We supply equipment to noodle shops. Our customers want a floor-standing, single-blade machine in the figure of a chef that shaves knife-cut noodles off a loaf of dough into the pot, in view of the guests.

1. We expect to sell 400 a year.
2. It takes one loaf of 5 kg, up to 350 mm long and 80 mm thick, and works through it without the cook moving the dough.
3. It cuts one noodle at a time, about 6 mm wide. The cook sets the rate, from 40 to 140 a minute. Reckon with 15 N of drag on the blade.
4. The pot stands on its own burner close in front, with its rim 800 mm above the floor. The noodles must land in it.
5. It runs for three hours at a stretch in steam and flour dust. It is wiped wet every night, but not hosed.
6. Supply is 220 V, single phase, with an input of 260 W.
7. With everything that moves, it keeps within 800 mm wide, 900 mm deep and 2100 mm high.
8. Two people lift it over a kerb, so it weighs at most 75 kg. One person rolls it, and it must not tip on a 10 degree slope.
9. Where a travelling part closes on the body or housing, a finger's gap of 25 mm stays open (ISO 13854). An emergency stop within the operator's reach halts the blade within one stroke.
10. Whatever touches dough comes off for washing with ordinary hand tools.
11. We have a general metalworking shop for sheet, tube, machining, welding and finishing, and an assembly floor. Suppliers cast, forge, mould, print, plate, sew, cut wood, populate circuit boards and sell drives and standard parts.

The designer's answer:

**What the loaf asks for**

Five kilograms of dough at about 1.2 kg/dm³, 350 long and 80 thick, is some 150 mm wide: 25 noodles to a layer. The machine needs three motions: a fast stroke along the loaf, a step of 6 mm sideways after each stroke, and a slow feed into the dough after each layer.

At 140 strokes a minute a stroke lasts 0.43 s. If the blade is clear of the loaf for 84 degrees of a drive turning at 840 degrees a second, I have 0.1 s for the sideways step. Accelerating over 3 mm in 0.05 s takes 2.4 m/s².

**Who moves: the chef or the dough?**

I estimate 25 kg for the figure with its arm and drive, and 9 kg for slide, board and loaf. The step costs 25 × 2.4 = 60 N if the figure moves, and 22 N if the board does. Stepping the figure would also rock it at every stroke. So the board travels sideways, 200 mm in all, on two supported 16 mm rails inside a base box.

For the depth feed I could raise the board or lower the figure. Going from 80 mm of dough to 10 mm on a 30 degree slope takes 70 / cos 30 = 81 mm of vertical travel. A lift under the board would add its mass to every sideways step, and the board would start 81 mm lower, close to the pot's rim. The figure sinks only a few millimetres a layer, so its weight hardly matters there. The whole torso rides on a lift of 120 mm and overlaps a narrower fixed waist, which covers the mechanism.

The board slopes at 30 degrees and its lower end overhangs the front. The blade runs out past it, about 190 mm in front of the castors, and throws the noodle forward.

**The stroke**

A reversing servo at the elbow would have to turn the forearm round 280 times a minute by its own torque, and would hang a heavy motor at the end of the arm. I use a crank that turns one way. A 150 W gearmotor of 1400 rpm, geared 10:1, lies across the chest. A crank of 37 mm drives a 60 mm lever on the elbow shaft through a rod. The two axes cross at a right angle, so the rod has a ball joint at each end. Its right- and left-hand threads let the fitter centre the stroke. The linkage fixes the swing at 77 degrees, with no stops or encoder.

The cut asks for 15 N × 0.41 m = 6.2 N·m at the elbow, or about 6.2 × 37/60 = 3.8 N·m at the crank in mid-stroke. The motor gives 1.02 N·m × 10 × 0.8 = 8.2 N·m, of which I use 7 as rated. The blade passes mid-stroke at about 37/60 × 14.7 rad/s × 0.41 m = 3.7 m/s.

The elbow shaft runs in two 6203 bearings, 39 mm apart between centres. The forearm is a bent 20 × 2 stainless tube. Where it leaves the lever, the cut bends it with 15 N × 0.34 m = 5 N·m, which is 11 MPa; the reversals' load and the weld's fatigue must still be worked out. The arm's frame is a 4 mm stainless channel, closed against twisting by its 1 mm casing.

The blade is 1 mm stainless 420, hardened and formed to a gouge of 8 mm radius. Pitched at 12 degrees, it lifts the noodle, and its heel clears the dough on the way back.

**Feed and step**

The lift carries 25 × 9.8 = 245 N. A ball screw of 5 mm lead would be driven back by about 0.2 N·m and would need a brake. A Tr16 × 2 screw climbs at only 2.4 degrees and locks itself. A 1.2 N·m stepper turns it, rated at 450 N at the nut. The motor hangs inside an aluminium column, under a turned bearing housing that keeps it in line with the screw. Four ball-bushing blocks run on two hardened 20 mm posts.

The stroke shakes this tower. Its third harmonic at 140 a minute is 7 Hz. I tie the post cap to the post foot with a folded 2 mm brace, make a channel of the 6 mm carriage plate with two ribs, and bolt the foot through the chassis to bearers in the stand. I estimate a first frequency of 11 Hz, or 9 Hz with the sway of the legs, still to be tested.

A second stepper moves the board by a belt, 100 mm a turn: 1.2 N·m / 15.9 mm = 75 N at most and 60 N rated, against 22 N.

**Making 400 a year**

That number does not carry press tools. Covers are 1 mm stainless 304, laser cut and folded, with reliefs where bends meet and clinch nuts where such thin sheet cannot hold a thread. Most hidden plates are S235, zinc plated. The stand is sawn 30 × 30 × 1.5 tube, welded and powder coated. Round parts are turned. Head and hand are hollow PVC from rotational moulds, which want even walls and a plain parting line. The board is routed plywood with a ledge glued on, under food-safe paint. I buy motors, guides, screw, belt, bearings, castors, keypad and electrical units.

**Steam, flour and leads**

A bulkhead parts the mains wiring and the control units from the slot in the lid through which the board's pedestal travels. A cloth apron and a plastic strip cover that slot. A rim round the opening under the waist keeps spills out, and the leads of keypad, switches and stop button pass the lid in glands. The moving cables rise inside the waist in a loop that rolls with the lift. A fan blows outside air on the gearmotor.

**Building and washing**

Stand and chassis come first. The lift is built on the bench and bolted in, then electrics, bulkhead and traverse. The box's mains wiring is finished on the fixed rear panel while the box is open, and then the cover slides on from the front. Gearmotor, waist, arm, torso, clothes and board follow.

For washing, two wing screws free the board. The wrist band opens with a screwdriver, and the hand, slit underneath, pulls forward and lifts off. One bolt and nut hold the blade, and its holder keeps the reach that was set.

**Check against the brief**

- Volume: no process needs press tools, but the shop's hours for eight machines a week aren't worked out yet.
- Loaf: its length fits the board. Its 150 mm of width and 40 for the blade's arc take 190 of the 200 mm of travel, but that width rests on a guessed density and must be measured. The blade works from about 107 to 10 mm over the board between the switches, so the last 10 mm stays uncut. The loaf holds by its own tack against 24.5 N of weight along the slope and 15 N of cut; to be tested. If it slid into the boiling pot it would scald someone, so a ledge 4 mm high runs across the board's lower end. The blade passes 10 mm over the board at the lower switch and 6 at the lift's stop, and so clears the ledge by 2 mm, less the arm's sag and setting errors, which have to be calculated. Whether so low a ledge stops a sliding loaf is to be tested.
- Rate: 40 to 140 a minute, not shown yet. The cut takes 3.8 of the crank's 7 N·m, but the forearm's inertia and the motor's lower torque at 40 a minute must be reckoned in. Noodle quality is to be tested.
- Pot: the blade, at the lowest point of its path, passes about 120 mm over the rim, met. Where the noodles land is to be tested.
- Three hours, steam and wiping: to be tested. The electrics stay open to damp air through chassis and waist, which they need for cooling; if they get wet, they need a sealed case. Damp terminals can give a shock, so the plug holds a 30 mA residual-current breaker.
- Input: to be tested. Motor and 24 V supply at full draw add up to 0.9 A × 220 V + 74 W = 272, before the supply's own losses, above 260. The cut needs well under the motor's full power. So the blade waits at its top while the figure sinks, and the control keeps the lift's stepper off while the blade swings: 272 − 1.2 × 24 = 243 W, which leaves 17 for those losses. It must be tested that the screw doesn't creep meanwhile under the shaking; if it does, the lift needs a brake.
- Space: about 660 × 760 mm without the guard, which may add 140 mm each way; open until the guard is drawn. Height is about 1750 mm, and 1860 with the lift at the top, met.
- Mass: I aimed at 63 kg. The parts add up to about 68 without the guard, which may weigh 7 to stay within 75; the whole must be weighed.
- Slope: to be tested. With the castors trailing inward, the wheels stand 245 mm to each side of the middle, but only 230 mm to front and rear. A centre of mass 1 m up moves 176 mm at 10 degrees, which leaves 54 for its own offset, still to be found. The guard will shift it forward, so it must be on for the test. Whether one person can roll it is to be tested too.
- Finger gaps: not safely met, with 25 mm at the slot's ends and 26 mm from the board's clip to the jacket. Tolerances and the buffers' give come off that, so the slot must be longer, and board and carrier shorter. Buttons in the path of the clip and the board's end would leave only 23 mm. With the lift at the bottom, the lowest ones therefore sit 24 mm above the board's top edge and 28 behind it: √(24² + 28²) = 37 mm. Piping 1.5 mm thick would leave just under 25, so it is a flat tape of 0.5 mm: 26 − 0.5 = 25.5 mm. With the lift at the bottom, the jacket's hem hangs 10 mm above the lid, but that is loose cloth; the torso's steel edge stays 95 mm above it. A switch housing 87 mm high at the rear would end about 16 mm from that edge, 9 too close. It is 72 mm high, so its own edge lies 23 below the torso's and 14 beside it: √(23² + 14²) = 27 mm.
- Stop: the button sits on the keypad's housing, cuts all three drives and drops the motor's brake. I expect half a stroke; to be tested.
- Washing: met for board, hand, blade and holder. But noodles can brush the lower clip of the carrier, which is welded to the pedestal and must be made removable.

Protection from the blade is missed: it is open to touch in front. It needs a clear guard, open only toward the pot and interlocked with the drives; reach distances, the noodles' path and the added depth have to be worked out.

One more point stays open. The steppers have no encoders, so a lost step shows only at a limit switch; the control must check its zero there.

The model that follows doesn't have the guard yet. Next:

1. The guard, the wider finger gaps, a removable carrier, and a trial of the ledge; they hold up the release.
2. A measured input and a watch on the screw's creep, and weight and slope with the guard on.
3. A question to the buyer: may the uncut 10 mm, an eighth of the loaf, go into the next one?

design.py (build123d, millimetres) builds the pieces and their assembly, and ends with product, the parts list, where each made piece names the folder of its shop programs. Its other words: bodies: what moves as one, the first standing still; joins: how the copies of a body hold; joints: a tree, each at 0 in the pose drawn; stops: copies that meet at the end of a range; loops: pins that close a linkage; couples: gears, screws, belts and cables; cables: drawn only; order: each copy with the way it comes from, and how far; show: about six seconds of the product at work; slings: cloth or cord fast to two bodies; bends: pressed aside as the other moves; carries: the load of its use; yearly: how many are made in a year; spec: the ratings, loads, sizes and flows of such a product; drives: what moves each axis; tools: tool points with their payload; unit: two parts of one bought reducer or screw. Part 1 of 5:

FILE: design.py
"""Single-blade noodle-shaving chef robot. x is the figure's left, -y its front."""
import math
from functools import cache

from build123d import *


SKIN, CLOTH = 1, 1  # stainless sheet of all covers; twill of all clothes
EDGE_BREAK = 0.2  # brushed onto the cut edges of sheets that a hand meets and that are too large to tumble
PITCH = {3: 0.5, 4: 0.7, 5: 0.8, 6: 1, 8: 1.25, 10: 1.5, 12: 1.75}
TAP_DRILL = {3: 2.5, 4: 3.3, 5: 4.2, 6: 5, 8: 6.8, 10: 8.5}
CLEAR = {3: 3.4, 4: 4.5, 5: 5.5, 6: 6.6, 8: 9, 10: 11}
RELIEF = {10: 7.8, 12: 9.4}  # DIN 76 thread undercuts
CLINCH_HOLE, CLINCH_STUD_D, CLINCH_POST_D, TAPPING_PILOT = 5.4, 4, 4.2, 2.8  # M4 nut, M4 stud, M3 standoff, 3.5 sheet screw

# Stand
STAND_W, STAND_D, STAND_H = 496, 466, 820
TUBE, TUBE_WALL, TUBE_R = 30, 1.5, 3
LEG_X, LEG_Y = (STAND_W - TUBE) / 2, (STAND_D - TUBE) / 2
CASTOR_H, CASTOR_D, CASTOR_TRAIL, CASTOR_PLATE_T = 66, 50, 16, 5
CASTOR_OUT = 23  # each stem stands so far outside its leg, both ways, so that the machine stands on a 10 degree slope
LEG_Z = CASTOR_H + CASTOR_PLATE_T
LEG_L = STAND_H - TUBE - LEG_Z
LOW_RAIL_Z, VENT_D = 112, 4
BEARER_Y, CHASSIS_BOLT_X, SPANNER_HOLE, SPANNER_MOUTH, TIP_HOLE = -145, 180, 20, 20.8, 12

# Base box
BOX_W, BOX_D, BOX_H = 480, 450, 155
LID = STAND_H + BOX_H
CHASSIS_T, CHASSIS_LIP, REAR_LIP = 3, 30, 22
DECK = STAND_H + CHASSIS_T
COVER_SCREW_Y, COVER_SCREW_H = 195, 13
SLOT_W, FINGER_GAP = 50, 25  # ISO 13854
DRAIN, DRAIN_Y, DRAIN_STEP = (50, 8), (-119, 30), 64  # in the chassis, under the slot and under the electrical plate
BULKHEAD_Y, BULKHEAD_GAP, BULKHEAD_LIP, BULKHEAD_SCREW_X = -13, 8, 14, 150  # no finger passes its gap to the cover
BULKHEAD_LEADS, BULKHEAD_LEAD_Z, BULKHEAD_HOLE_D = (-150, 205), 930, 14
HANDLE_Y, HANDLE_H, HANDLE_SPAN, HANDLE_T, HANDLE_W, HANDLE_FOOT = 14, 137, 146, 3, 16, 24
HANDLE_ROOT, HANDLE_TURN, HANDLE_R, HANDLE_BOW = 58, 48, 6, 66
HANDLE_PLATE = (HANDLE_SPAN + 24, 28, 3)
HATCH_W, HATCH_H, HATCH_LAP = 150, 90, 15
REAR_Y, REAR_SCREW_X = BOX_D / 2 - SKIN, 200
SEAL_OUTER_LEG, SEAL_INNER_LEG = 2.5, 5  # of the rear seam's seal, short of the consoles' feet and nuts
FOAM_T, FOAM_GAP = 2, 1.4  # that seal and the hatch's gasket are closed-cell EPDM, squeezed by 30%
BOX_HATCH, GLAND_AT, FUSE_AT, MAIN_AT, REAR_EARTH = (103, 80), (220, 105), (-12, 115), (-12, 75), (-50, 95)  # on the rear panel
STOP_AT, STOP_HOLE = (30, 30), 22.3  # IEC 60947-5-1 button in the keypad housing's cheek, at the operator's right hand
COVER_EARTH = (169, 181)  # under the keypad
# Consoles on the lid: origin; front foot, front top and rear top corner; half length
KEYPAD_AT, KEYPAD_WEDGE, KEYPAD_HALF = (144, 136, LID), ((60, 0), (85, 38), (0, 93)), 73
SWITCH_AT, SWITCH_WEDGE, SWITCH_HALF = (84, 164, LID), ((54, 0), (54, 59), (0, 72)), 45  # its rear edge stays a finger's gap from the torso's
CONSOLE_FOOT, CONSOLE_SCREW_IN = 13, 9
LID_GLAND = 12  # M12 glands seal the leads in the lid, under the consoles
KEYPAD_L, KEYPAD_W, KEYPAD_T, KEYPAD_BODY = 144, 96, 6, (124, 72, 18)
DISPLAY_AT, DISPLAY = (-25, 11), (58, 38)
MODE_KEYS = [(-55 + 31 * i, -19 - 18 * j) for i in range(3) for j in range(2)]
JOG_KEYS = [(25 + 18 * i, 31 - 18 * j) for i in range(3) for j in range(3)]
ROCKERS = [(x, 6) for x in (-14, 16)]  # swing on; single stroke
KNOB_AT, KNOB_D, KNOB_H, KNOB_BUSH = (33, -5), 14, 11, 7  # sets the stroke rate

# Traverse, A3: all inside the box
SLIDE_X, SLIDE_Y, TRAVERSE = 55, -134, 100
RAIL_X, RAIL_L, RAIL_GAUGE, RAIL_HOLES = 50, 340, 96, (150, 30)
RAIL_H, BLOCK_TOP, BLOCK_L, BLOCK_STEP, BLOCK_HOLES = 25, 45, 45, 70, (30, 32)  # SBR16 rail and block
SLIDE_L, SLIDE_W, SLIDE_T, TONGUE_W = 116, 146, 6, 44
SLIDE_TOP = DECK + BLOCK_TOP + SLIDE_T
BELT_Y, BELT_W, BELT_T, PULLEY_D, PULLEY_TEETH, BELT_PITCH = -42, 15, 2, 30.7, 20, 5  # HTD 5M
PULLEY_X, IDLER_X, PULLEY_Z = -185, 205, SLIDE_TOP - PULLEY_D / 2
BRACKET_T, MOTOR_FACE_Y, IDLER_WALL_Y = 4, -62, -30
BUFFER_L, END_FOOT, END_H = 12, 30, 60
END_X = SLIDE_L / 2 + TRAVERSE + BUFFER_L
MOTOR_FOOT_SCREWS, IDLER_FOOT_SCREWS, END_SCREWS = [(-24, 24), (24, 24)], [(-36, -27), (-16, -27)], [(-17, -14), (-17, 14)]
NEMA, NEMA_L, NEMA_HOLES, NEMA_PILOT, NEMA_SHAFT, NEMA_FLANGE = 57, 56, 47.14, 38.1, 8, 5  # NEMA 23 face
NEMA_PLUG = 11 - NEMA_L

# Board and its carrier
SLOPE = 30
BOARD_X, BOARD_Y, BOARD_Z = 124, -203, 1060
BOARD_L, BOARD_W, BOARD_T, BOARD_R, BOARD_EDGE = 468, 204, 12, 420, 2
LEDGE, LEDGE_H = (-160, 32, -228, -218), 4  # on the board, from and to; at the lift's lower stop the blade is 6 over the board
CARRIER_W, CARRIER_T, CARRIER_RIB, LATCH_U, INSERT_D, INSERT_L, INSERT_PILOT = 70, 3, 20, 170, 10, 8, 8.5
CLIP_W, CLIP_PLAY = 57, 1.2  # the play lies between each end of the board and its clip
PEDESTAL_W, PEDESTAL_D, PEDESTAL_WALL, PEDESTAL_SHIFT = 20, 40, 2, 8
FOOT_L, FOOT_W, FOOT_T, FOOT_HOLES = 100, 48, 5, (80, 28)
PEDESTAL_X, SLOT_L = SLIDE_X + PEDESTAL_SHIFT, PEDESTAL_W + 2 * (TRAVERSE + FINGER_GAP)
APRON_Y, APRON_W, APRON_SCREW_H, APRON_TAB = -148, 116, 20, (PEDESTAL_D - 2, 30)
APRON_FOLD, APRON_DRAPE, APRON_DROP, APRON_FALL, APRON_CLAMP_T = 2, 30, 88, 60, 2
DUST_STRIP_L, DUST_STRIP_T, DUST_STRIP_R = 235, 0.8, 10

# Torso
TORSO_X, TORSO_Y, TORSO_Z = -66, 112, 1085
TORSO_W, TORSO_D, TORSO_H, SHOULDER_R = 272, 160, 393, 67
WAIST_Y, WAIST_W, WAIST_D, WAIST_H, WAIST_FOOT = 110, 236, 140, 223, 18
WELL_W, WELL_D = WAIST_W - 12, WAIST_D - 8  # in the lid, under the waist
RIM_H, RIM_TAIL_H, ROOF_PLAY, ROOF_LIP = 20, 8, 1.5, 6.5  # the upstand round the well; behind the waist it runs on lower, under a roof
TORSO_HATCH_H, STANDOFF_X, STANDOFF_Z = 250, 100, (1282, 1390)
FAN, FAN_T, FAN_HOLES = 80, 15, 71.5  # on the torso's hatch
# The dummy arm's sleeve seen from the side: y, z, corner radius
DUMMY = [(-52, 338, 38), (-40, 195, 150), (-74, 67, 24), (6, 49, 55), (70, 185, 160), (39, 338, 48)]
DUMMY_W, DUMMY_EASE = 40, 3.5
NECK_POST_D, NECK_THREAD, NECK_BAR = 20, 20, (200, 24, 5)

# Lift, A1: all inside box, waist and torso
LIFT_DOWN, LIFT_UP, LEAD = 15, 105, 2  # Tr16x2 climbs at 2.4 degrees, and locks itself
SCREW_Y, POST_Y, POST_X, POST_D, POST_THREAD, SOCKET = 135, 142, 70, 20, 18, 3
END_PLATE_T, CAP_Z = 10, 1272
POST_Z = DECK + END_PLATE_T - SOCKET
POST_L = CAP_Z + SOCKET - POST_Z
BUSH_L, BUSH_HOLES, BUSH_H = 50, 40, 21  # SC20UU block with a 20 x 32 x 42 bushing
BUSH_Z = (1030, CAP_Z - LIFT_UP - BUSH_L / 2)
COLLAR_H = 14
POST_FOOT_W, POST_FOOT_Y, LIFT_BOLT_X, LIFT_BOLT_Y = 212, (66, 190), 92, (82, 172)
BRACE_Y, BRACE_Z, BRACE_T, BRACE_FOOT, BRACE_LIP = POST_FOOT_Y[0], DECK + END_PLATE_T, 2, 24, 66
BRACE_H, BRACE_D, BRACE_KNEE = CAP_Z + END_PLATE_T - BRACE_Z, 120, (44, 256)  # its flanges taper to the knee, and so pass the carriage's ribs
BRACE_RELIEF, BRACE_HEEL, BRACE_BAR_W, BRACE_BAR_T = 6, 16, 19.5, 5
BRACE_WINDOW_W, BRACE_WINDOWS, BRACE_HOLE = 150, [(22, 150), (170, 304), (330, 430)], 6
LIFT_MOTOR_Z, THRUST_Z, SPIGOT_PLAY = 912, 954, 0.05
COLUMN_D, COLUMN_BORE, COLUMN_SOCKET, COLUMN_SEAT, COLUMN_PCD, COLUMN_THREAD, COLUMN_HOLE = 100, 80, 98, 82, 90, 12, 24
COLUMN_L = LIFT_MOTOR_Z + SOCKET - POST_Z
THRUST_FLANGE, THRUST_HUB, THRUST_ROOM, THRUST_LIP, KEY_HOLE = 6, 44, 32, (22, 4), 20
THRUST_SEAT, THRUST_RING, CIRCLIP_T, CIRCLIP_GROOVE = 28, 8, 1.2, (29.4, 1.3)  # two bearings 6001; DIN 472
NUT_Z, NUT_BLOCK_W, NUT_BLOCK_H, NUT_D, NUT_PCD, NUT_BLOCK_HOLES = 1075, 60, 30, 28, 38, (44, 14)
NUT_BORE, NUT_BLOCK_THREAD, SOCKET_D = NUT_D + 0.1, 12, POST_D + 0.04
SCREW_TOP = 1240
CARRIAGE_Y, CARRIAGE_T, CARRIAGE_R = POST_Y + BUSH_H, 6, 8
CARRIAGE_Z, YOKE_Z, YOKE_TOP, CARRIAGE_W, YOKE_NOSE = 1000, 1218, 1416, 216, (36, 1260)
MOTOR_WINDOW, SCREW_WINDOWS = (140, 1295, 1381), [(72, 1012, 1065), (72, 1120, 1245)]  # width, from, to
RIB_X, RIB_T, RIB_TOE, RIB_D, RIB_Z = 104, 4, 12, 49, (1008, 1140, 1268)
STRUT, STRUT_WALL, STRUT_AT, STRUT_VENT = 40, 3, (135, 1242), 12
SENSOR_T, SENSOR_EYE, SENSOR_STRIP_Y, SENSOR_STRIP_T = 10, 9, 91, 3
LIFT_TRIP = 4  # the nut block reaches each switch so far before its stop; at the lower one the blade is 10 over the board
LIFT_SENSOR_Z = (NUT_Z - LIFT_DOWN + LIFT_TRIP - SENSOR_EYE, NUT_Z + NUT_BLOCK_H + LIFT_UP - LIFT_TRIP + SENSOR_EYE)

# Swing, A2. The arm has its own frame: x, u up the board's slope, n square to the board
ELBOW_X = -284
ARM_IN, ARM_OUT, ARM_FLOOR, ARM_END, ARM_T, ARM_LIP = 74, -38, 14, -36, 4, 32
# The casing seen from the side: u, n, corner radius
ARM_SIDE = [(444, ARM_FLOOR, 0), (490, 100, 40), (452, 163, 40), (392, 173, 25), (352, 141, 20), (ARM_END, 113, 3), (ARM_END, ARM_FLOOR, 0)]
SWING_DOWN, SWING_UP = 41.8, 35.1  # the blade runs out past the board's lower end at every height of the lift
WINDOW_U, WINDOW_N, WINDOW_X = 96, 44, -24  # its edges stay a finger's gap from the forearm, under the sleeve
CASING_SCREWS = [(u, ARM_FLOOR + 22) for u in (20, 190, 402)]
CASING_TILT = math.degrees(math.atan2(ARM_SIDE[4][1] - ARM_SIDE[5][1], ARM_SIDE[4][0] - ARM_END))
TOP_LIP, TOP_LIP_W = (140, 192), 30  # along the casing's top from its end, under the sleeve
TOP_SCREWS = [(ARM_IN - 21, TOP_LIP[0] + 10), (ARM_IN - 21, TOP_LIP[1] - 10)]
SHOULDER_GAP = 8
SIDE_X = TORSO_X - TORSO_W / 2
MOTOR_X = SIDE_X + SKIN + CARRIAGE_T  # the swing drive is inside torso and casing
MOTOR_Y, MOTOR_Z, SHAFT_DROP, MOTOR_PCD, MOTOR_PILOT, MOTOR_SHAFT = 105, 1353, 18, 104, 34, 15
SHAFT_Z = MOTOR_Z - SHAFT_DROP
ARM_BOLTS = [(MOTOR_Y + y, z) for y in (-22, 22) for z in (1288, 1404)]
ARM_BOLT_HOLE = 7.5  # wide, so that the swing can be set parallel to the board
LEAD_HOLE, LEAD_HOLE_D = (MOTOR_Y, 1278), 9
THROW, LEVER, CRANK_D, CRANK_T, CRANK_HUB, CRANK_X = 37, 60, 96, 12, 11, -226
BALL_W, BALL_GAP, ROD_END_L, ROD_THREAD, ROD_D = 14, 10, 43, 28, 12  # ISO 12240-4 rod ends, bore 10
HOUSING_D, HOUSING_PCD, HOUSING_SPIGOT, HOUSING_H, HOUSING_LID_T = 60, 50, 36, 54, 2
LID_PULL = 0.1  # the outer rings stand so far out of the housing, so that the lid always clamps them
ELBOW_BORE, ELBOW_SEAT, ELBOW_RING = 17, 40, 12  # bearing 6203
HOUSING_N = ARM_FLOOR + ARM_T
BEARING_N = (HOUSING_N + 3, HOUSING_N + HOUSING_H - ELBOW_RING)
BEARING_GAP = BEARING_N[1] - BEARING_N[0] - ELBOW_RING
LEVER_N, LEVER_T, KEY, KEYWAY, KEYSEAT = 78, 12, 5, 2.3, 3
FOREARM_D, FOREARM_WALL, FOREARM_N, FOREARM_BEND, FOREARM_R = 20, 2, 60, 25, 50
FOREARM_FROM, FOREARM_KINK, FOREARM_TO = 18, 92, 314
TONGUE_L, TONGUE_T, TONGUE_ROOT, HOLDER_SCREWS = 48, 6, 6, (334, 352)
DAMPER_T, HOLDER_T, HOLDER_W, HOLDER_FROM, HOLDER_TO = 2, 2, 28, 324, 402
DAMPER_RING_D, DAMPER_RING_T = 8, 1.6  # the screws clamp through these rings, and squeeze the rubber by a fifth
HOLDER_DROP = TONGUE_T / 2 + DAMPER_RING_T
BLADE_PITCH = 12  # the tongue's flats are turned so far: the edge digs, the gouge throws the noodle up, and its heel clears the dough
BLADE_BOLT_X, BLADE_T, BLADE_W, BLADE_DROP, BLADE_BEVEL, BLADE_WASHER = 391, 1, 20, 35, 20, (5.3, 15, 1.2)
BLADE_TAIL, BLADE_ROOT, GOUGE_R, GOUGE_FLARE, GOUGE_LEG, BLADE_LAND = 9, 13, 8, 10, 8, 0.1  # from its bolt

# The figure. Head: height, half width, front, back, fullness of the front
HEAD_WALL, NECK_EDGE = 2, 7
HEAD = [(0, 49, 49, 50, 2), (20, 46, 46, 48, 2), (42, 46, 45, 48, 2), (49, 46, 50, 48, 1.9), (56, 48, 63, 49, 1.7), (66, 53, 67, 51, 1.8),
        (82, 60, 67, 56, 2), (100, 65, 67, 66, 2.2), (122, 70, 66, 78, 2.3), (145, 72, 66, 84, 2.25), (162, 71, 66, 84, 2.15),
        (180, 67, 62, 79, 2.15), (198, 57, 48, 67, 2.1), (210, 44, 34, 52, 2), (218, 26, 19, 31, 2)]
# Relief of the face: x, z, spread across, spread up, rise, arch
FACE = [(0, 115, 6.5, 5.5, 11, 0), (0, 126, 5.5, 8, 8, 0), (0, 142, 5, 10, 3.5, 0), (10.5, 111, 4, 3.6, 4.5, 0),  # nose
        (4.5, 96, 8, 3.4, 2.4, 0.008), (0, 86, 10, 3.6, 4.6, -0.006), (0, 91.5, 16, 2, -2.2, 0), (0, 78, 11, 4, -1.5, 0), (0, 66, 12, 7, 3, 0),  # lips, chin
        (26, 147, 14, 9, -6.5, 0), (30, 145, 9, 3.6, 5, 0), (30, 151.5, 13, 1.8, -1.3, 0.022), (30, 139.5, 12, 1.8, -0.9, -0.016),  # eyes
        (33, 168, 14, 3, 1.2, 0.012), (38, 120, 13, 14, 2.5, 0)]  # brows, cheeks
EAR_Z, EAR_H, EAR_OUT = 120, 19, 10
# Hand: x, little-finger side, thumb side, under, over, widest line, fullness
HAND_X, HAND_WALL, WRIST_N = 204, 2, 66
HAND_PIN_X, HAND_PIN_D, HAND_PIN_L = 213, 4, 40  # under the cuff
WRIST_BORE, WRIST_PLUG_L, WRIST_FLANGE = 44, 38, 3
HAND_SLIT, PALM_W, PALM_X, PALM_TOP, PALM_R, HAND_PULL = FOREARM_D + 1, 32, (56, 128), 13, 6, 46  # the hand is open underneath
HAND = [(0, -24, 24, -18, 30, 6, 2), (46, -24, 24, -18, 30, 6, 2), (58, -28, 31, -16, 30, 7, 2.2), (72, -32, 41, -13, 29, 9, 2.6), (92, -34, 45, -8, 28, 12, 3),
        (108, -34, 45, 0, 27, 15, 3.3), (122, -34, 45, 7, 26, 16, 3.6), (140, -34, 45, 8, 24, 16, 3.8), (158, -34, 45, 7, 21, 14, 3.8), (174, -34, 45, 6, 17, 11, 3.8)]
FINGER_GAPS = [(-18, 88), (-3, 84), (12, 82), (27, 58)]  # y, and the x where each begins
FINGERTIPS = [(-33, 146), (-18, 163), (-3, 169), (12, 160), (27, 120)]  # y where each finger begins, x of its tip
# Sleeve: inner x, u; outer x, u; under, over; fullness; depth of the ring folds, which give the swing its slack
SLEEVE = [(0, 78, 232, -42, 232, 10, 137, 14, 0), (7, 78, 165, -42, 162, 9, 132, 13, 0), (14, 80, 104, -42, 86, 9, 128, 12, 0), (19, 83, 78, -43, 26, 8, 126, 11, 0),
          (23, 87, 62, -44, -20, 8, 124, 11, 0), (26, 91, 53, -39, -48, 8, 122, 10, 0), (30, 97, 45, 2, -60, 8, 121, 7, 0), (35, 106, 37, 58, -73, 10, 119, 4, 4),
          (42, 124, 31, 110, -72, 16, 114, 2.6, 10), (52, 156, 29, 152, -63, 24, 106, 2.2, 10), (63, 190, 32, 190, -44, 33, 99, 2, 7),
          (71, 218, 25, 218, -25, 41, 91, 2, 0), (78, 248, 25, 248, -25, 41, 91, 2, 0)]
TAPE, TAPE_U = (25, 60, 3), 219  # hook-and-loop tape holds the sleeve's upper hem to both sides of the casing
BAND_X, BAND_W, BAND_T, BAND_R = 226, 14, 0.8, 24.7  # screwed tight, it clamps cuff and wrist on the plug
BAND_TURN = 55  # its lock lies behind and under the wrist
# Hat: height, half width, half length, shift to the rear, depth of the pleats, fullness of the front
HAT_AT, HAT_TILT, PLEATS, HAT_SEAM = (TORSO_X, TORSO_Y + 6, 1625), 29, 15, 10
HAT = [(0, 73, 76.6, -0.4, 0, 2.3), (14, 75.5, 78.5, -0.2, 0, 2.25), (28, 78, 80.5, 0, 0, 2.2), (42, 80.5, 82.5, 0, 0, 2.1), (54, 83, 84, 0, 0, 2), (58, 85, 86, 0, 0.5, 2),
       (61, 91, 89, -1, 2, 2), (63, 101, 94, -2, 3.5, 2), (65, 110, 99, -3, 4, 2), (69, 118, 103, -4, 4, 2), (75, 122, 106, -4, 4, 2), (82, 120, 103, -3, 4, 2),
       (90, 114, 97, 0, 3.5, 2), (99, 105, 88, 4, 3, 2), (108, 92, 76, 8, 2.5, 2), (116, 75, 61, 11, 1.5, 2), (122, 56, 45, 13, 0.5, 2), (126, 36, 29, 14, 0, 2), (128, 17, 14, 14, 0, 2)]
RIBBON = (41, 54)
# Jacket
SKIRT_H, SKIRT_IN, SKIRT_FRONT_IN, SKIRT_R, JACKET_EASE = 85, 13, 5, 20, 4
SLIT_Y, SLIT_W, SLIT_TAPES = 10, 1, (30, 110)  # under the right arm
COLLAR_R, COLLAR_TOP, COLLAR_TILT, COLLAR_Y = 58, 19, 11, -3.5
PIPING_W, PIPING_T, PIPING_X, PIPING_Z, PIPING_ROLL = 5, 0.5, -66, 309, 45  # thin, for a finger's gap to the board's clip
BUTTON_D, BUTTONS = 17, [(x, z) for x in (-52, 52) for z in (140, 214, 288)]  # all above the board's end, at every height of the lift
LABEL_U, LABEL = 299, (84, 100, 0.2)

# Electrics
PANEL_T, PANEL_LIFT, PCB_LIFT, PCB_T = 2, 12, 8, 1.6
PANEL_TOP = DECK + PANEL_LIFT + PANEL_T
PANEL = [(-215, -10), (224, -10), (224, 216), (42, 216), (42, 60), (-215, 60)]
PANEL_POSTS = [(-207, 0), (-207, 50), (36, 0), (213, 2), (213, 128), (50, 106), (166, 195)]
DRIVERS_AT, SUPPLY_AT, SPEED_AT, TERMINALS_AT, CONTACTOR_AT = [(-146, 25), (-30, 25)], (163, 62), (78, 52), (82, 126), (198, 178)
DRIVER, SUPPLY, SPEED, TERMINALS, CONTACTOR = (86, 56, 33), (97, 99, 30), (60, 86, 45), (56, 18, 16), (45, 54, 57)
EARTH_BAR_AT, EARTH_BAR, WAYS = (162, 129), (56, 14, 12), 8
BRIDGES, BRIDGE_T = [(0, 2), (2, 3), (5, 3)], 1  # live, switched live and neutral in the terminal block: first clamp, and how many
ROW_END, ROW_IN, CLAMP_WALL, CLAMP_L, CLAMP_DEEP = 3, 7, 1.5, 9, 3  # a unit's row of terminals
EAR, EAR_T = 10, 2
PCB_AT, PCB, PCB_HOLES = (103, 174), (110, 72), (100, 62)
EARTH_AT, CARRIAGE_EARTH, LUG_T, LUG_L, TOOTHED_T = (-195, 110), (61, 1269), 0.8, 16, 0.5
CLIP_D, CLIP_T, CLIP_REACH, CLIP_POST = 12, 1.2, 12, 40
BRACE_CLIP, CARRIAGE_CLIP, BIGHT_Z = (13, 1150), (42, 1269), 1045
PLUG_AT = (170, 60, 18)
# Sockets on the control board: x, y, JST series, poles, turn. Only leads with the same pin-out have the same plug
SOCKETS = {"left limit": (-38, -29, "XH", 3, 0), "right limit": (-24, -29, "XH", 3, 0), "lower limit": (-10, -29, "XH", 3, 0), "upper limit": (4, -29, "XH", 3, 0),
           "counter": (18, -29, "XH", 3, 0), "supply": (36, -29, "VH", 2, 0), "traverse": (-49, -10, "XH", 4, 90), "lift": (-49, 10, "XH", 4, 90),
           "keypad": (-34, 29, "PH", 4, 0), "console": (-18, 29, "XH", 5, 0), "stop": (-5, 29, "XH", 2, 0), "coil": (8, 29, "PH", 2, 0),
           "run": (49, 0, "PH", 5, 90), "brake and fan": (49, 17, "XH", 6, 90)}
SOCKET_PITCH, SOCKET_H = {"PH": 2, "XH": 2.5, "VH": 3.96}, {"PH": 6, "XH": 7, "VH": 11}


def sin(a):
    return math.sin(math.radians(a))


def cos(a):
    return math.cos(math.radians(a))


def tan(a):
    return math.tan(math.radians(a))


def grid(dx, dy, x=0, y=0):
    """The corners of a rectangle of holes."""
    return [(x + i * dx / 2, y + j * dy / 2) for i in (-1, 1) for j in (-1, 1)]


def circle_of(d, start=45):
    """Four holes on a pitch circle."""
    return [(d / 2 * cos(a + start), d / 2 * sin(a + start)) for a in range(0, 360, 90)]


def at(point, z=(0, 0, 1), x=None):
    """A place: its origin, where its z points, and its x."""
    return Location(Plane(origin=point, x_dir=x, z_dir=z))


def up_slope(y, z):
    """The arm's u and n of a point."""
    y, z = y - BOARD_Y, z - BOARD_Z
    return y * cos(SLOPE) + z * sin(SLOPE), z * cos(SLOPE) - y * sin(SLOPE)


X, Y, Z = Vector(1, 0, 0), Vector(0, 1, 0), Vector(0, 0, 1)
U, N = Vector(0, cos(SLOPE), sin(SLOPE)), Vector(0, -sin(SLOPE), cos(SLOPE))
BASE = (Align.CENTER, Align.CENTER, Align.MIN)


def traced(corners, off=0, closed=False):
    """Lines and arcs along corners (x, y, radius), moved to their left by off."""
    points, edges, stops = [Vector(c[0], c[1]) for c in corners], [], []
    for k, p in enumerate(points):
        ends = not closed and k in (0, len(points) - 1)
        a, b = (p - points[k - 1]).normalized(), (points[(k + 1) % len(points)] - p).normalized()
        a, b = (a, b) if not ends else (b, b) if k == 0 else (a, a)
        left_a, left_b, turn = Z.cross(a), Z.cross(b), math.atan2(a.cross(b).Z, a.dot(b))
        radius = corners[k][2] if len(corners[k]) > 2 and not ends else 0
        if radius:
            back = radius * math.tan(abs(turn) / 2)
            stops.append((p - a * back + left_a * off, p + b * back + left_b * off, a))
        else:
            stops.append((q := p + (left_a + left_b) * (off / (1 + math.cos(turn))), q, None))
    for k, (start, end, way) in enumerate(stops):
        if way is not None:
            edges.append(Edge.make_tangent_arc(start, way, end))
        if closed or k < len(stops) - 1:
            edges.append(Edge.make_line(end, stops[(k + 1) % len(stops)][0]))
    return edges


def outline(corners, off=0):
    """The face within corners (x, y, radius), which run anticlockwise; off shrinks it."""
    return Face(Wire(traced(corners, off, closed=True)))


def strip(corners, t, r=None, off=0):
    """The section of a bent sheet that lies to the left of corners; bends without a radius get r inside."""
    bent = [corners[0]]
    for a, p, b in zip(corners, corners[1:], corners[2:]):
        left = (p[0] - a[0]) * (b[1] - p[1]) > (p[1] - a[1]) * (b[0] - p[0])
        bent.append(p if len(p) > 2 else (*p, (r or t) + t * left))
    near, far = (traced([*bent, corners[-1]], side) for side in (off, off + t))
    section = Face(Wire([*near, Edge.make_line(near[-1] @ 1, far[-1] @ 1), *far, Edge.make_line(far[0] @ 0, near[0] @ 0)]))
    return section if section.normal_at().Z > 0 else -section


def pad(plane, face, start, end, mode=Mode.ADD):
    """Extrudes a face drawn on plane from start to end along its normal."""
    extrude(plane.offset(start) * face, end - start, plane.z_dir, mode=mode)


def rect(x0, x1, y0, y1, r=0):
    return outline([(x0, y0, r), (x1, y0, r), (x1, y1, r), (x0, y1, r)])


def disc(d, x=0, y=0):
    return Face(Wire.make_circle(d / 2, Plane((x, y, 0))))


def block(x0, x1, y0, y1, z0, z1, mode=Mode.ADD):
    pad(Plane.XY, rect(x0, x1, y0, y1), z0, z1, mode)


def spun(profile, plane=Plane.XY, mode=Mode.ADD):
    """Revolves a profile of (diameter, height) about the plane's normal."""
    section = Face(Wire.make_polygon([plane.from_local_coords((d / 2, 0, z)) for d, z in profile]))
    revolve(section, Axis(plane.origin, plane.z_dir), mode=mode)


def holes(plane, points, d, depth=None):
    with Locations(plane), Locations(*points):
        Hole(d / 2, depth)


def tapped(plane, points, m, depth):
    """Blind threads, with the tap drill three pitches deeper."""
    holes(plane, points, m, depth)
    holes(plane, points, TAP_DRILL[m], depth + 3 * PITCH[m])


def countersunk(plane, points, m):
    """Seats for ISO 10642 heads."""
    with Locations(plane), Locations(*points):
        CounterSinkHole(CLEAR[m] / 2, 1.12 * m, counter_sink_angle=90)


def slots(plane, points, length, width, turn=0, depth=6):
    with BuildSketch(plane) as cut, Locations(*points):
        SlotOverall(length, width, rotation=turn)
    extrude(cut.sketch, depth, both=True, mode=Mode.SUBTRACT)


def break_edges(sheet, size):
    """Chamfers the cut edges of both faces of a sheet, but for round holes and the nicks where a bend runs out. Size 0 leaves it as cut."""
    if not size:
        return
    faces_at, corners = {}, [corner for edge in sheet.edges() for corner in edge.vertices()]
    for face in sheet.faces():
        for edge in face.edges():
            faces_at.setdefault(edge, []).append(face)
    smooth = lambda edge: faces_at[edge][0].normal_at(edge @ 0.5).dot(faces_at[edge][-1].normal_at(edge @ 0.5)) > 0.999
    runs_on = lambda a, b: any(a @ i == b @ j and abs((a % i).dot(b % j)) > 0.999 for i in (0, 1) for j in (0, 1))
    skin = list(sheet.faces().sort_by(SortBy.AREA)[-2:])
    for face in skin:
        for edge in filter(smooth, face.edges()):
            skin += [other for other in faces_at[edge] if other not in skin]
    cut = [edge for face in skin for edge in face.edges() if not smooth(edge) and not edge.is_closed]
    nicks = [edge for edge in cut if edge.length < 2 * size or any(corners.count(corner) > 3 for corner in edge.vertices())]
    for nick in nicks:
        nicks += [edge for edge in cut if edge not in nicks and runs_on(edge, nick)]
    chamfer([edge for edge in cut if edge not in nicks], size)


def eased(rows, station):
    """The row at a station, on curves that pass through the given rows and never overshoot them."""
    k = max(i for i in range(len(rows) - 1) if rows[i][0] <= station or i == 0)
    step = rows[k + 1][0] - rows[k][0]
    t = (station - rows[k][0]) / step

    def rate(i, c):
        near = [(rows[j + 1][c] - rows[j][c]) / (rows[j + 1][0] - rows[j][0]) for j in (i - 1, i) if 0 <= j < len(rows) - 1]
        return 2 * near[0] * near[-1] / (near[0] + near[-1]) * step if near[0] * near[-1] > 0 else 0

    return [(1 - t) ** 2 * ((1 + 2 * t) * rows[k][c] + t * rate(k, c)) + t * t * ((3 - 2 * t) * rows[k + 1][c] + (t - 1) * rate(k + 1, c))
            for c in range(1, len(rows[0]))]


def bell(x, spread):
    return math.exp(-(x / spread) ** 2 / 2)


def squircle(a, fullness):
    """A point on the unit section: 2 is a circle, 14 nearly square."""
    r = (abs(cos(a)) ** fullness + abs(sin(a)) ** fullness) ** (-1 / fullness)
    return r * cos(a), r * sin(a)


def lofted(rings):
    """A smooth solid through rings of points."""
    return Solid.make_loft([Wire([Edge.make_spline(ring, periodic=True, parameters=list(range(len(ring) + 1)))]) for ring in rings])


def inset(rings, wall):
    """The rings of a skin's other face; the first and last stay in their planes."""
    inner = []
    for i, ring in enumerate(rings):
        before, after = rings[max(i - 1, 0)], rings[min(i + 1, len(rings) - 1)]
        normals = [(ring[(k + 1) % len(ring)] - ring[k - 1]).cross(after[k] - before[k]).normalized() for k in range(len(ring))]
        if i in (0, len(rings) - 1):
            axis = (ring[len(ring) // 3] - ring[0]).cross(ring[2 * len(ring) // 3] - ring[0]).normalized()
            normals = [(flat := n - axis * n.dot(axis)) / flat.length ** 2 for n in normals]
        inner.append([p - n * wall for p, n in zip(ring, normals)])
    return inner


# ---------------------------------------------------------------- Stand

def square_tube(size, wall, start, end, plane):
    pad(plane, rect(-size / 2, size / 2, -size / 2, size / 2, 2 * wall), start, end)
    pad(plane, rect(wall - size / 2, size / 2 - wall, wall - size / 2, size / 2 - wall, wall), start, end, Mode.SUBTRACT)


def mitred_rail(length):
    with BuildPart() as rail:
        square_tube(TUBE, TUBE_WALL, -length / 2, length / 2, Plane.YZ)
        mitres = outline([(-length / 2, -TUBE / 2), (length / 2, -TUBE / 2), (length / 2 - TUBE, TUBE / 2), (TUBE - length / 2, TUBE / 2)])
        pad(Plane.XY, mitres, -TUBE, TUBE, Mode.INTERSECT)
        holes(Plane.XY.offset(-TUBE / 2), [(0, 0)], VENT_D, 2 * TUBE_WALL)
    return rail.part


def low_rail(length):
    with BuildPart() as rail:
        square_tube(TUBE, TUBE_WALL, -length / 2, length / 2, Plane.YZ)
        holes(Plane.XY.offset(-TUBE / 2), [(0, 0)], VENT_D, 2 * TUBE_WALL)
    return rail.part


def make_top_rail():
    return mitred_rail(STAND_W)


def make_top_side_rail():
    return mitred_rail(STAND_D)


def make_low_rail():
    return low_rail(STAND_W - 2 * TUBE)


def make_low_side_rail():
    return low_rail(STAND_D - 2 * TUBE)


# Bolts clamp the top wall alone, their nuts go in from below; the end brackets' screws reach into two more holes.
BOLT_WAY = [(1, CLEAR[8]), (-1, SPANNER_HOLE)]
BEARER_HOLES = [*((side, (-CHASSIS_BOLT_X, CHASSIS_BOLT_X), d) for side, d in BOLT_WAY),
                (1, [SLIDE_X + side * (END_X + END_SCREWS[0][0]) for side in (-1, 1)], TIP_HOLE)]
LIFT_BEARER_HOLES = [(side, (TORSO_X - LIFT_BOLT_X, TORSO_X + LIFT_BOLT_X, CHASSIS_BOLT_X), d) for side, d in BOLT_WAY]


def drilled_bearer(rows):
    with BuildPart() as bearer:
        square_tube(TUBE, TUBE_WALL, TUBE - STAND_W / 2, STAND_W / 2 - TUBE, Plane.YZ)
        for side, xs, d in rows:
            holes(Plane.XY.offset(side * TUBE / 2), [(x, 0) for x in xs], d, 2 * TUBE_WALL)
        chamfer(bearer.faces().sort_by(Axis.Z)[0].edges().filter_by(GeomType.CIRCLE), (SPANNER_MOUTH - SPANNER_HOLE) / 2)
    return bearer.part


def make_bearer():  # under the traverse
    return drilled_bearer(BEARER_HOLES)


def make_lift_bearer():  # the lift is bolted through the chassis to two of these
    return drilled_bearer(LIFT_BEARER_HOLES)


def make_leg():
    with BuildPart() as leg:
        square_tube(TUBE, TUBE_WALL, 0, LEG_L, Plane.XY)
    return leg.part


def make_castor_plate():
    h, out = TUBE / 2, CASTOR_OUT
    with BuildPart() as plate:
        corners = [(-h, -h, TUBE_R), (h, -h, TUBE_R), (out + h, out - h, 10), (out + h, out + h, 14), (out - h, out + h, 10), (-h, h, TUBE_R)]
        pad(Plane.XY, outline(corners), 0, CASTOR_PLATE_T)
        holes(Plane.XY, [(out, out)], CLEAR[10])
        holes(Plane.XY, [(0, 0)], 6)  # vents and drains the leg
    return plate.part


# ---------------------------------------------------------------- Base box

RAIL_Y = [SLIDE_Y - RAIL_GAUGE / 2, SLIDE_Y + RAIL_GAUGE / 2]
RAIL_SCREWS = [(i * RAIL_HOLES[0], j * RAIL_HOLES[1] / 2) for i in (-1, 0, 1) for j in (-1, 1)]
CHASSIS_BOLTS = [(-CHASSIS_BOLT_X, BEARER_Y), *((CHASSIS_BOLT_X, y) for y in (BEARER_Y, *LIFT_BOLT_Y))]
LIFT_BOLTS = [(TORSO_X + side * LIFT_BOLT_X, y) for side in (-1, 1) for y in LIFT_BOLT_Y]
BULKHEAD_SCREWS = [(k * BULKHEAD_SCREW_X, BULKHEAD_Y - 8) for k in (-1, 0, 1)]
REAR_SCREWS = [(k * REAR_SCREW_X, COVER_SCREW_H) for k in (-1, 0, 1)]
RAIL_BOLTS = [(RAIL_X + x, rail + y) for rail in RAIL_Y for x, y in RAIL_SCREWS]
BRACKET_SCREWS = [*((SLIDE_X + side * (END_X + x), SLIDE_Y + y) for side in (-1, 1) for x, y in END_SCREWS),
                  *((PULLEY_X + x, MOTOR_FACE_Y + y) for x, y in MOTOR_FOOT_SCREWS), *((IDLER_X + x, IDLER_WALL_Y + y) for x, y in IDLER_FOOT_SCREWS)]


def make_chassis(edge=EDGE_BREAK):
    half, deep, corner = BOX_W / 2 - SKIN, REAR_Y - SKIN, 3 * CHASSIS_T
    with BuildPart() as chassis:
        pad(Plane.XZ, strip([(-half, CHASSIS_LIP), (-half, 0), (half, 0), (half, CHASSIS_LIP)], CHASSIS_T), corner - deep, deep)
        pad(Plane.YZ, strip([(0, 0), (deep, 0), (deep, REAR_LIP)], CHASSIS_T), corner - half, half - corner)
        holes(Plane.XY, CHASSIS_BOLTS + LIFT_BOLTS, CLEAR[8])
        holes(Plane.XY, RAIL_BOLTS, CLEAR[5])
        holes(Plane.XY, [*BRACKET_SCREWS, *PANEL_POSTS, *BULKHEAD_SCREWS, EARTH_AT], 4)
        holes(Plane.YZ, [(-COVER_SCREW_Y, COVER_SCREW_H), (COVER_SCREW_Y, COVER_SCREW_H)], 4)
        holes(Plane.XZ, REAR_SCREWS, 4)
        slots(Plane.XY, [(PEDESTAL_X + (k - 1.5) * DRAIN_STEP, y) for k in range(4) for y in DRAIN_Y], *DRAIN)
        break_edges(chassis, edge)
    return chassis.part


def make_bulkhead():
    half, top = BOX_W / 2 - SKIN - BULKHEAD_GAP, LID - SKIN - BULKHEAD_GAP - DECK
    with BuildPart() as bulkhead:
        pad(Plane.YZ, strip([(-BULKHEAD_LIP, 0), (SKIN, 0), (SKIN, top - SKIN), (BULKHEAD_LIP, top - SKIN)], SKIN), -half, half)
        holes(Plane.XY, [(x, y - BULKHEAD_Y) for x, y in BULKHEAD_SCREWS], CLEAR[4], 2)
        holes(Plane.XZ, [(x, BULKHEAD_LEAD_Z - DECK) for x in BULKHEAD_LEADS], BULKHEAD_HOLE_D)
    return bulkhead.part


def console_screws(wedge, half):
    return [(x, side * (half + CONSOLE_FOOT / 2)) for x in (CONSOLE_SCREW_IN, wedge[0][0] - CONSOLE_SCREW_IN) for side in (-1, 1)]


WAIST_SCREWS = [(x, -(WAIST_D + WAIST_FOOT) / 2) for x in (-80, 80)] + [(side * (WAIST_W + WAIST_FOOT) / 2, -WAIST_D / 4) for side in (-1, 1)]
WAIST_BACK_SCREWS = [(side * (WAIST_W + WAIST_FOOT) / 2, y) for side in (-1, 1) for y in (15, 50)]
LID_SCREWS = {"waist": [(TORSO_X + x, WAIST_Y + y) for x, y in WAIST_SCREWS + WAIST_BACK_SCREWS],
              "keypad": [(KEYPAD_AT[0] + x, KEYPAD_AT[1] + y) for x, y in console_screws(KEYPAD_WEDGE, KEYPAD_HALF)],
              "switch": [(SWITCH_AT[0] + x, SWITCH_AT[1] + y) for x, y in console_screws(SWITCH_WEDGE, SWITCH_HALF)]}
HATCH_SCREWS = grid(HATCH_W + HATCH_LAP, HATCH_H + HATCH_LAP)
BOX_HATCH_SCREWS = [(i * (HATCH_W + HATCH_LAP) / 2, j * (HATCH_H + HATCH_LAP) / 2) for i in (-1, 0, 1) for j in (-1, 0, 1) if i or j]
LID_NUTS = [p for points in LID_SCREWS.values() for p in points]
HANDLE_SCREWS = [(HANDLE_Y + side * HANDLE_SPAN / 2, HANDLE_H) for side in (-1, 1)]
KEYPAD_LEAD, STOP_LEAD, SWITCH_LEAD = (KEYPAD_AT[0] + 22, KEYPAD_AT[1] - 50), (KEYPAD_AT[0] + 22, KEYPAD_AT[1] - 20), (SWITCH_AT[0] + 27, SWITCH_AT[1])
LID_LEADS = [KEYPAD_LEAD, STOP_LEAD, SWITCH_LEAD]
HATCH_R, HATCH_CORNER = 12, 6


def hatch_opening(wall, x, z, screws):
    pad(wall, rect(x - HATCH_W / 2, x + HATCH_W / 2, z - HATCH_H / 2, z + HATCH_H / 2, HATCH_R), -2, 2, Mode.SUBTRACT)
    holes(wall, [(x + i, z + j) for i, j in screws], CLINCH_HOLE, 2)


def make_box_cover(edge=EDGE_BREAK):
    """It carries no mains. With the pedestal off, the waist unscrewed and its leads unplugged behind the hatch, it slides off forward."""
    w, d, bend, gap = BOX_W / 2, BOX_D / 2, 2 * SKIN, 0.2
    with BuildPart() as cover:
        pad(Plane.XZ, strip([(w, 0), (w, BOX_H), (-w, BOX_H), (-w, 0)], SKIN), -d, d - bend)
        pad(Plane.YZ, strip([(0, BOX_H), (-d, BOX_H), (-d, 0)], SKIN), bend - w, w - bend)
        for side in (-1, 1):  # the walls run on into the corners
            pad(Plane.YZ, rect(-d, 0, 0, BOX_H - bend - SKIN), side * w, side * (w - SKIN))
        pad(Plane.XZ, rect(SKIN + gap - w, w - SKIN - gap, 0, BOX_H - bend - SKIN), d, d - SKIN)
        pad(Plane.XY, rect(PEDESTAL_X - SLOT_L / 2, PEDESTAL_X + SLOT_L / 2, SLIDE_Y - SLOT_W / 2, SLIDE_Y + SLOT_W / 2, 3), 0, BOX_H, Mode.SUBTRACT)
        pad(Plane.XY, rect(TORSO_X - WELL_W / 2, TORSO_X + WELL_W / 2, WAIST_Y - WELL_D / 2, BOX_D, SKIN), 0, BOX_H, Mode.SUBTRACT)  # open to the rear
        holes(Plane.XY, LID_NUTS, CLINCH_HOLE)
        holes(Plane.XY, LID_LEADS, LID_GLAND + 0.3)
        holes(Plane.XY, [COVER_EARTH], CLINCH_STUD_D)
        holes(Plane.YZ, [(-COVER_SCREW_Y, COVER_SCREW_H), (COVER_SCREW_Y, COVER_SCREW_H)], CLEAR[4])
        holes(Plane.YZ, HANDLE_SCREWS, CLEAR[5])
        break_edges(cover, edge)
    return cover.part


def make_well_rim():
    """Welded tight to the well's edge, it keeps what is spilt on the lid out of the box."""
    w, front, rear = WELL_W / 2, -WELL_D / 2, BOX_D / 2 - WAIST_Y
    with BuildPart() as rim:
        pad(Plane.XY, strip([(w, rear), (w, front), (-w, front), (-w, rear)], SKIN), 0, RIM_H)
        block(-WELL_W, WELL_W, WAIST_D / 2 - SKIN - 0.5, rear, RIM_TAIL_H, RIM_H, Mode.SUBTRACT)
    return rim.part


def rocker_opening(wall, x, y):
    pad(wall, rect(x - 6.45, x + 6.45, y - 9.6, y + 9.6), -2, 2, Mode.SUBTRACT)


def make_rear_panel():
    """It stays on the chassis with the mains fittings. The cover's edge seal presses on its top and lips, and its tab closes the well's rim."""
    w, top, tab, rear = BOX_W / 2 - SKIN - FOAM_GAP, BOX_H - SKIN - FOAM_GAP, WELL_W / 2 - 0.3, Plane.XZ.offset(-REAR_Y)
    with BuildPart() as panel:
        pad(rear, rect(-w, w, 0, top), 0, SKIN)
        pad(rear, rect(TORSO_X - tab, TORSO_X + tab, top, BOX_H + RIM_TAIL_H - 0.5), 0, SKIN)
        for side in (-1, 1):
            pad(rear, rect(side * (w - 4), side * w, CHASSIS_LIP, top), 0, SKIN, Mode.SUBTRACT)
        pad(Plane.XY, strip([(w, REAR_Y - 14), (w, REAR_Y), (-w, REAR_Y), (-w, REAR_Y - 14)], SKIN), CHASSIS_LIP + 2, top - 2)
        holes(rear, REAR_SCREWS, CLEAR[4], 2)
        holes(rear, [REAR_EARTH], CLINCH_STUD_D, 2)
        hatch_opening(rear, *BOX_HATCH, BOX_HATCH_SCREWS)
        rocker_opening(rear, *MAIN_AT)
        for point, size in ((FUSE_AT, 12.3), (GLAND_AT, 16.3)):  # fuse holder, M16 gland
            holes(rear, [point], size, 2)
    return panel.part


FAN_SCREWS = grid(FAN_HOLES, FAN_HOLES)


def hatch_plate(screws, t):
    w, h = HATCH_W / 2 + HATCH_LAP, HATCH_H / 2 + HATCH_LAP
    pad(Plane.XY, rect(-w, w, -h, h, HATCH_CORNER), 0, t)
    holes(Plane.XY, screws, CLEAR[4])


def make_hatch(edge=EDGE_BREAK):  # on the torso's back
    with BuildPart() as hatch:
        hatch_plate(HATCH_SCREWS + FAN_SCREWS, SKIN)
        with BuildSketch(), GridLocations(70, 8, 2, 8):
            SlotOverall(64, 4)
        extrude(amount=SKIN, mode=Mode.SUBTRACT)
        break_edges(hatch, edge)
    return hatch.part


def make_box_hatch(edge=EDGE_BREAK):
    """It has no vents: the electrics draw air through the chassis, and give it off up the waist."""
    with BuildPart() as hatch:
        hatch_plate(BOX_HATCH_SCREWS, SKIN)
        break_edges(hatch, edge)
    return hatch.part


def make_hatch_gasket():
    with BuildPart() as gasket:
        hatch_plate(BOX_HATCH_SCREWS, FOAM_T)
        with BuildSketch():
            RectangleRounded(HATCH_W, HATCH_H, HATCH_R)
        extrude(amount=FOAM_T, mode=Mode.SUBTRACT)
    return gasket.part


def make_handle():
    """A bow of strap that flares into two flat feet."""
    end, foot = (HANDLE_SPAN + HANDLE_FOOT) / 2, HANDLE_FOOT / 2
    bow = [(-end, 0), (-HANDLE_ROOT, 0, HANDLE_R + HANDLE_T), (0, HANDLE_ROOT * tan(HANDLE_TURN), HANDLE_BOW), (HANDLE_ROOT, 0, HANDLE_R + HANDLE_T), (end, 0)]
    edge = [(-end, -foot, 9), (-HANDLE_ROOT, -foot, 20), (0, 1 - HANDLE_W / 2, 260), (HANDLE_ROOT, -foot, 20), (end, -foot, 9)]
    with BuildPart() as handle:
        pad(Plane.XY, strip(bow, HANDLE_T), -foot, foot)
        pad(Plane.XZ, outline(edge + [(-x, -y, r) for x, y, r in edge]), -HANDLE_ROOT, 0, Mode.INTERSECT)
        holes(Plane.XZ, [(-HANDLE_SPAN / 2, 0), (HANDLE_SPAN / 2, 0)], CLEAR[5])
    return handle.part


def make_handle_plate():  # takes the handle's screws and spreads its load inside the wall
    with BuildPart() as plate:
        with BuildSketch():
            RectangleRounded(*HANDLE_PLATE[:2], 5)
            with GridLocations(HANDLE_SPAN, 1, 2, 1):
                Circle(5 / 2, mode=Mode.SUBTRACT)
        extrude(amount=HANDLE_PLATE[2])
    return plate.part


def console_face(wedge):
    """The sloping top of a console: x along it, y up its slope."""
    front, rear = (Vector(x, 0, z) for x, z in wedge[1:])
    return Plane((front + rear) / 2, Y, Y.cross(rear - front))

def console(wedge, half):
    """A wedge folded from one blank, with a foot on each cheek; its back is welded in."""
    top, length = console_face(wedge), math.dist(wedge[1], wedge[2])
    pad(Plane.XZ, strip(wedge, SKIN), 2 * SKIN - half, half - 2 * SKIN)
    pad(Plane(top.origin, Y, -top.y_dir), strip([(half, -8), (half, 0), (-half, 0), (-half, -8)], SKIN), 5 - length / 2, length / 2 - 5)
    front, rear = traced(wedge[1:], 4)[0].vertices()
    cheek = outline([(0, 4), (wedge[0][0] + 4 * (wedge[1][0] - wedge[0][0]) / wedge[1][1], 4), (min(front.X, wedge[1][0]), front.Y), (0, rear.Y + rear.X * top.y_dir.Z / -top.y_dir.X)])
    for side in (-1, 1):
        pad(Plane.XZ, cheek, side * half, side * (half - SKIN))
        foot = strip([(half - SKIN, 8), (half - SKIN, 0), (half + CONSOLE_FOOT, 0)], SKIN)
        pad(Plane((0, 0, 0), Y * side, X * side), foot, side * 3, side * (wedge[0][0] - 3))
    holes(Plane.XY, console_screws(wedge, half), CLEAR[4], 2)


def console_back(wedge, half):
    up = console_face(wedge).z_dir
    with BuildPart() as back:
        pad(Plane.YZ, rect(SKIN - half, half - SKIN, 0, wedge[2][1] - SKIN * (1 + up.X) / up.Z), 0, SKIN)
    return back.part


def make_keypad_back():
    return console_back(KEYPAD_WEDGE, KEYPAD_HALF)


def make_switch_back():
    return console_back(SWITCH_WEDGE, SWITCH_HALF)


KEYPAD_STUDS = [(side * (KEYPAD_L / 2 - 5), -14) for side in (-1, 1)]


def make_keypad_housing(edge=EDGE_BREAK):
    top = console_face(KEYPAD_WEDGE)
    with BuildPart() as housing:
        console(KEYPAD_WEDGE, KEYPAD_HALF)
        w, h = KEYPAD_BODY[0] / 2 + 0.3, KEYPAD_BODY[1] / 2 + 0.3
        pad(top, rect(-w, w, -h, h, 4), -2, 2, Mode.SUBTRACT)
        holes(top, KEYPAD_STUDS, CLEAR[3], 2)
        holes(Plane.XZ.offset(-KEYPAD_HALF), [STOP_AT], STOP_HOLE, 2)
        break_edges(housing, edge)
    return housing.part


def make_switch_housing(edge=EDGE_BREAK):
    top = console_face(SWITCH_WEDGE)
    with BuildPart() as housing:
        console(SWITCH_WEDGE, SWITCH_HALF)
        for x, y in ROCKERS:
            rocker_opening(top, x, y)
        holes(top, [KNOB_AT], KNOB_BUSH + 0.2, 2)
        break_edges(housing, edge)
    return housing.part


WAIST_SEAM = 0.2


def waist_side_feet(y0, y1, high):
    w = WAIST_W / 2
    for side in (-1, 1):
        foot = strip([(w - SKIN, high), (w - SKIN, 0), (w + WAIST_FOOT, 0)], SKIN)
        pad(Plane((0, 0, 0), X * side, -Y * side), foot, -side * y0, -side * y1)


def make_waist_half():
    """The front half. What runs down inside it leaves by the reliefs between its feet, outside the well's rim."""
    w, d = WAIST_W / 2, WAIST_D / 2
    with BuildPart() as half:
        pad(Plane.XY, strip([(-w, -WAIST_SEAM), (-w, -d), (w, -d), (w, -WAIST_SEAM)], SKIN), 5, WAIST_H)
        pad(Plane.YZ, strip([(-d - WAIST_FOOT, 0), (SKIN - d, 0), (SKIN - d, 8)], SKIN), 6 - w, w - 6)
        waist_side_feet(8 - d, -WAIST_SEAM, 8)
        holes(Plane.XY, WAIST_SCREWS, CLEAR[4], 2)
    return half.part


def make_waist_back(edge=EDGE_BREAK):
    """The rear half. Its roof lies on the rim's tails, and sheds water outside them and behind the rear panel."""
    w, d, roof, end = WAIST_W / 2, WAIST_D / 2, WELL_W / 2 + SKIN + ROOF_PLAY, BOX_D / 2 - WAIST_Y + ROOF_PLAY
    eave, top, drip = roof + 2 * SKIN, RIM_TAIL_H + SKIN, RIM_TAIL_H + SKIN - ROOF_LIP
    with BuildPart() as back:
        pad(Plane.XY, strip([(w, WAIST_SEAM), (w, d), (-w, d), (-w, WAIST_SEAM)], SKIN), top + 2 * SKIN, WAIST_H)
        pad(Plane.YZ, strip([(d - SKIN, RIM_H), (d - SKIN, RIM_TAIL_H), (end, RIM_TAIL_H), (end, drip)], SKIN), -roof, roof)
        pad(Plane.XZ, strip([(eave, drip), (eave, top), (-eave, top), (-eave, drip)], SKIN), 3 - end, -d - 6)
        waist_side_feet(WAIST_SEAM, d - 8, RIM_H)
        holes(Plane.XY, WAIST_BACK_SCREWS, CLEAR[4], 2)
        break_edges(back, edge)
    return back.part


def ears(unit, place, along):
    """The two screws of an electrical unit."""
    reach = unit["xy".index(along)] / 2 + EAR / 2
    return [(place[0] + side * reach * (along == "x"), place[1] + side * reach * (along == "y")) for side in (-1, 1)]


UNIT_SCREWS = [*ears(DRIVER, DRIVERS_AT[0], "x"), *ears(DRIVER, DRIVERS_AT[1], "x"), *ears(SUPPLY, SUPPLY_AT, "y"), *ears(SPEED, SPEED_AT, "y"),
               *ears(TERMINALS, TERMINALS_AT, "x"), *ears(EARTH_BAR, EARTH_BAR_AT, "x"), *ears(CONTACTOR, CONTACTOR_AT, "y")]
PCB_SCREWS = grid(*PCB_HOLES, *PCB_AT)


def make_electrical_plate():
    with BuildPart() as plate:
        pad(Plane.XY, outline([(*p, 4) for p in PANEL]), 0, PANEL_T)
        holes(Plane.XY, PANEL_POSTS, CLEAR[4])
        holes(Plane.XY, UNIT_SCREWS, CLINCH_HOLE)
        holes(Plane.XY, PCB_SCREWS, CLINCH_POST_D)
    return plate.part


def make_control_board():
    with BuildPart() as board:
        with BuildSketch():
            Rectangle(*PCB)
            with Locations(*grid(*PCB_HOLES)):
                Circle(1.6, mode=Mode.SUBTRACT)
        extrude(amount=PCB_T)
    return board.part


# ---------------------------------------------------------------- Traverse

BLOCKS = grid(BLOCK_STEP, RAIL_GAUGE)
BLOCK_SCREWS = [p for x, y in BLOCKS for p in grid(*BLOCK_HOLES, x, y)]
CLAMP_SCREWS = grid(28, 26)
SENSOR_SCREWS = [(-6, -5), (6, -5)]
BUFFER_AT, END_SENSOR_AT = (-13, BLOCK_TOP + SLIDE_T / 2), (9, BLOCK_TOP - 4)


def make_slide_plate():
    w, d, tip = SLIDE_L / 2, SLIDE_W / 2, BELT_Y - SLIDE_Y + 20
    with BuildPart() as plate:
        pad(Plane.XY, outline([(-w, -d, 3), (w, -d, 3), (w, d, 3), (TONGUE_W / 2, d, 3), (TONGUE_W / 2, tip, 3), (-TONGUE_W / 2, tip, 3), (-TONGUE_W / 2, d, 3), (-w, d, 3)]), 0, SLIDE_T)
        holes(Plane.XY, BLOCK_SCREWS, CLEAR[5])
        holes(Plane.XY, grid(*FOOT_HOLES), 6)
        holes(Plane.XY, [(x, y + BELT_Y - SLIDE_Y) for x, y in CLAMP_SCREWS], 4)
    return plate.part


def make_belt_clamp():
    with BuildPart() as clamp:
        with BuildSketch():
            RectangleRounded(TONGUE_W, 40, 3)
            with Locations(*CLAMP_SCREWS):
                Circle(CLEAR[4] / 2, mode=Mode.SUBTRACT)
        extrude(amount=BRACKET_T)
    return clamp.part


def make_motor_bracket():
    axis = PULLEY_Z - DECK
    with BuildPart() as bracket:
        pad(Plane.YZ, strip([(0, axis + 32), (0, 0), (34, 0)], BRACKET_T), -32, 32)
        holes(Plane.XZ, [(0, axis)], NEMA_PILOT + 0.3)
        holes(Plane.XZ, grid(NEMA_HOLES, NEMA_HOLES, 0, axis), CLEAR[5])
        holes(Plane.XY, MOTOR_FOOT_SCREWS, CLEAR[4])
    return bracket.part


def make_idler_bracket():  # its slots tension the belt, and lie open from above
    axis = PULLEY_Z - DECK
    with BuildPart() as bracket:
        pad(Plane.YZ, strip([(-35, 0), (BRACKET_T, 0), (BRACKET_T, axis + 14)], BRACKET_T), -46, 16)
        block(-50, -20, -BRACKET_T, 2 * BRACKET_T, 5 * BRACKET_T, 2 * axis, Mode.SUBTRACT)  # room for the slide's tongue
        holes(Plane.XZ, [(0, axis)], 8.2)
        slots(Plane.XY, IDLER_FOOT_SCREWS, 12, CLEAR[4])
    return bracket.part


def make_end_bracket():  # carries a buffer and a limit switch
    with BuildPart() as bracket:
        pad(Plane.XZ, strip([(BRACKET_T - END_FOOT, 0), (BRACKET_T, 0), (BRACKET_T, END_H)], BRACKET_T), -24, 24)
        holes(Plane.XY, END_SCREWS, CLEAR[4])
        holes(Plane.YZ, [BUFFER_AT], 4)
        holes(Plane.YZ, [(END_SENSOR_AT[0] + x, END_SENSOR_AT[1] + y) for x, y in SENSOR_SCREWS], 3)
    return bracket.part


def make_pedestal_foot():
    with BuildPart() as foot:
        with BuildSketch():
            RectangleRounded(FOOT_L, FOOT_W, 5)
            with Locations(*grid(*FOOT_HOLES)):
                Circle(CLEAR[6] / 2, mode=Mode.SUBTRACT)
            with Locations((PEDESTAL_SHIFT, 0)):
                Circle(5, mode=Mode.SUBTRACT)  # drain
        extrude(amount=FOOT_T)
    return foot.part


PEDESTAL_Z = SLIDE_TOP + FOOT_T
PEDESTAL_L = BOARD_Z + ((SLIDE_Y - BOARD_Y) * sin(SLOPE) - BOARD_T - CARRIER_T) / cos(SLOPE) - PEDESTAL_Z
APRON_SCREWS = [(-9, APRON_SCREW_H), (9, APRON_SCREW_H)]


def make_pedestal():  # under the board
    w, d, wall = PEDESTAL_W / 2, PEDESTAL_D / 2, PEDESTAL_WALL
    with BuildPart() as post:
        pad(Plane.XY, rect(-w, w, -d, d, 2 * wall), 0, PEDESTAL_L + PEDESTAL_D)
        pad(Plane.XY, rect(wall - w, w - wall, wall - d, d - wall, wall), 0, PEDESTAL_L + PEDESTAL_D, Mode.SUBTRACT)
        split(bisect_by=Plane((0, 0, PEDESTAL_L), X, N), keep=Keep.BOTTOM)
        holes(Plane.YZ, [(y, z + LID - PEDESTAL_Z) for y, z in APRON_SCREWS], TAPPING_PILOT)
    return post.part


LATCHES = [(0, -LATCH_U), (0, LATCH_U)]
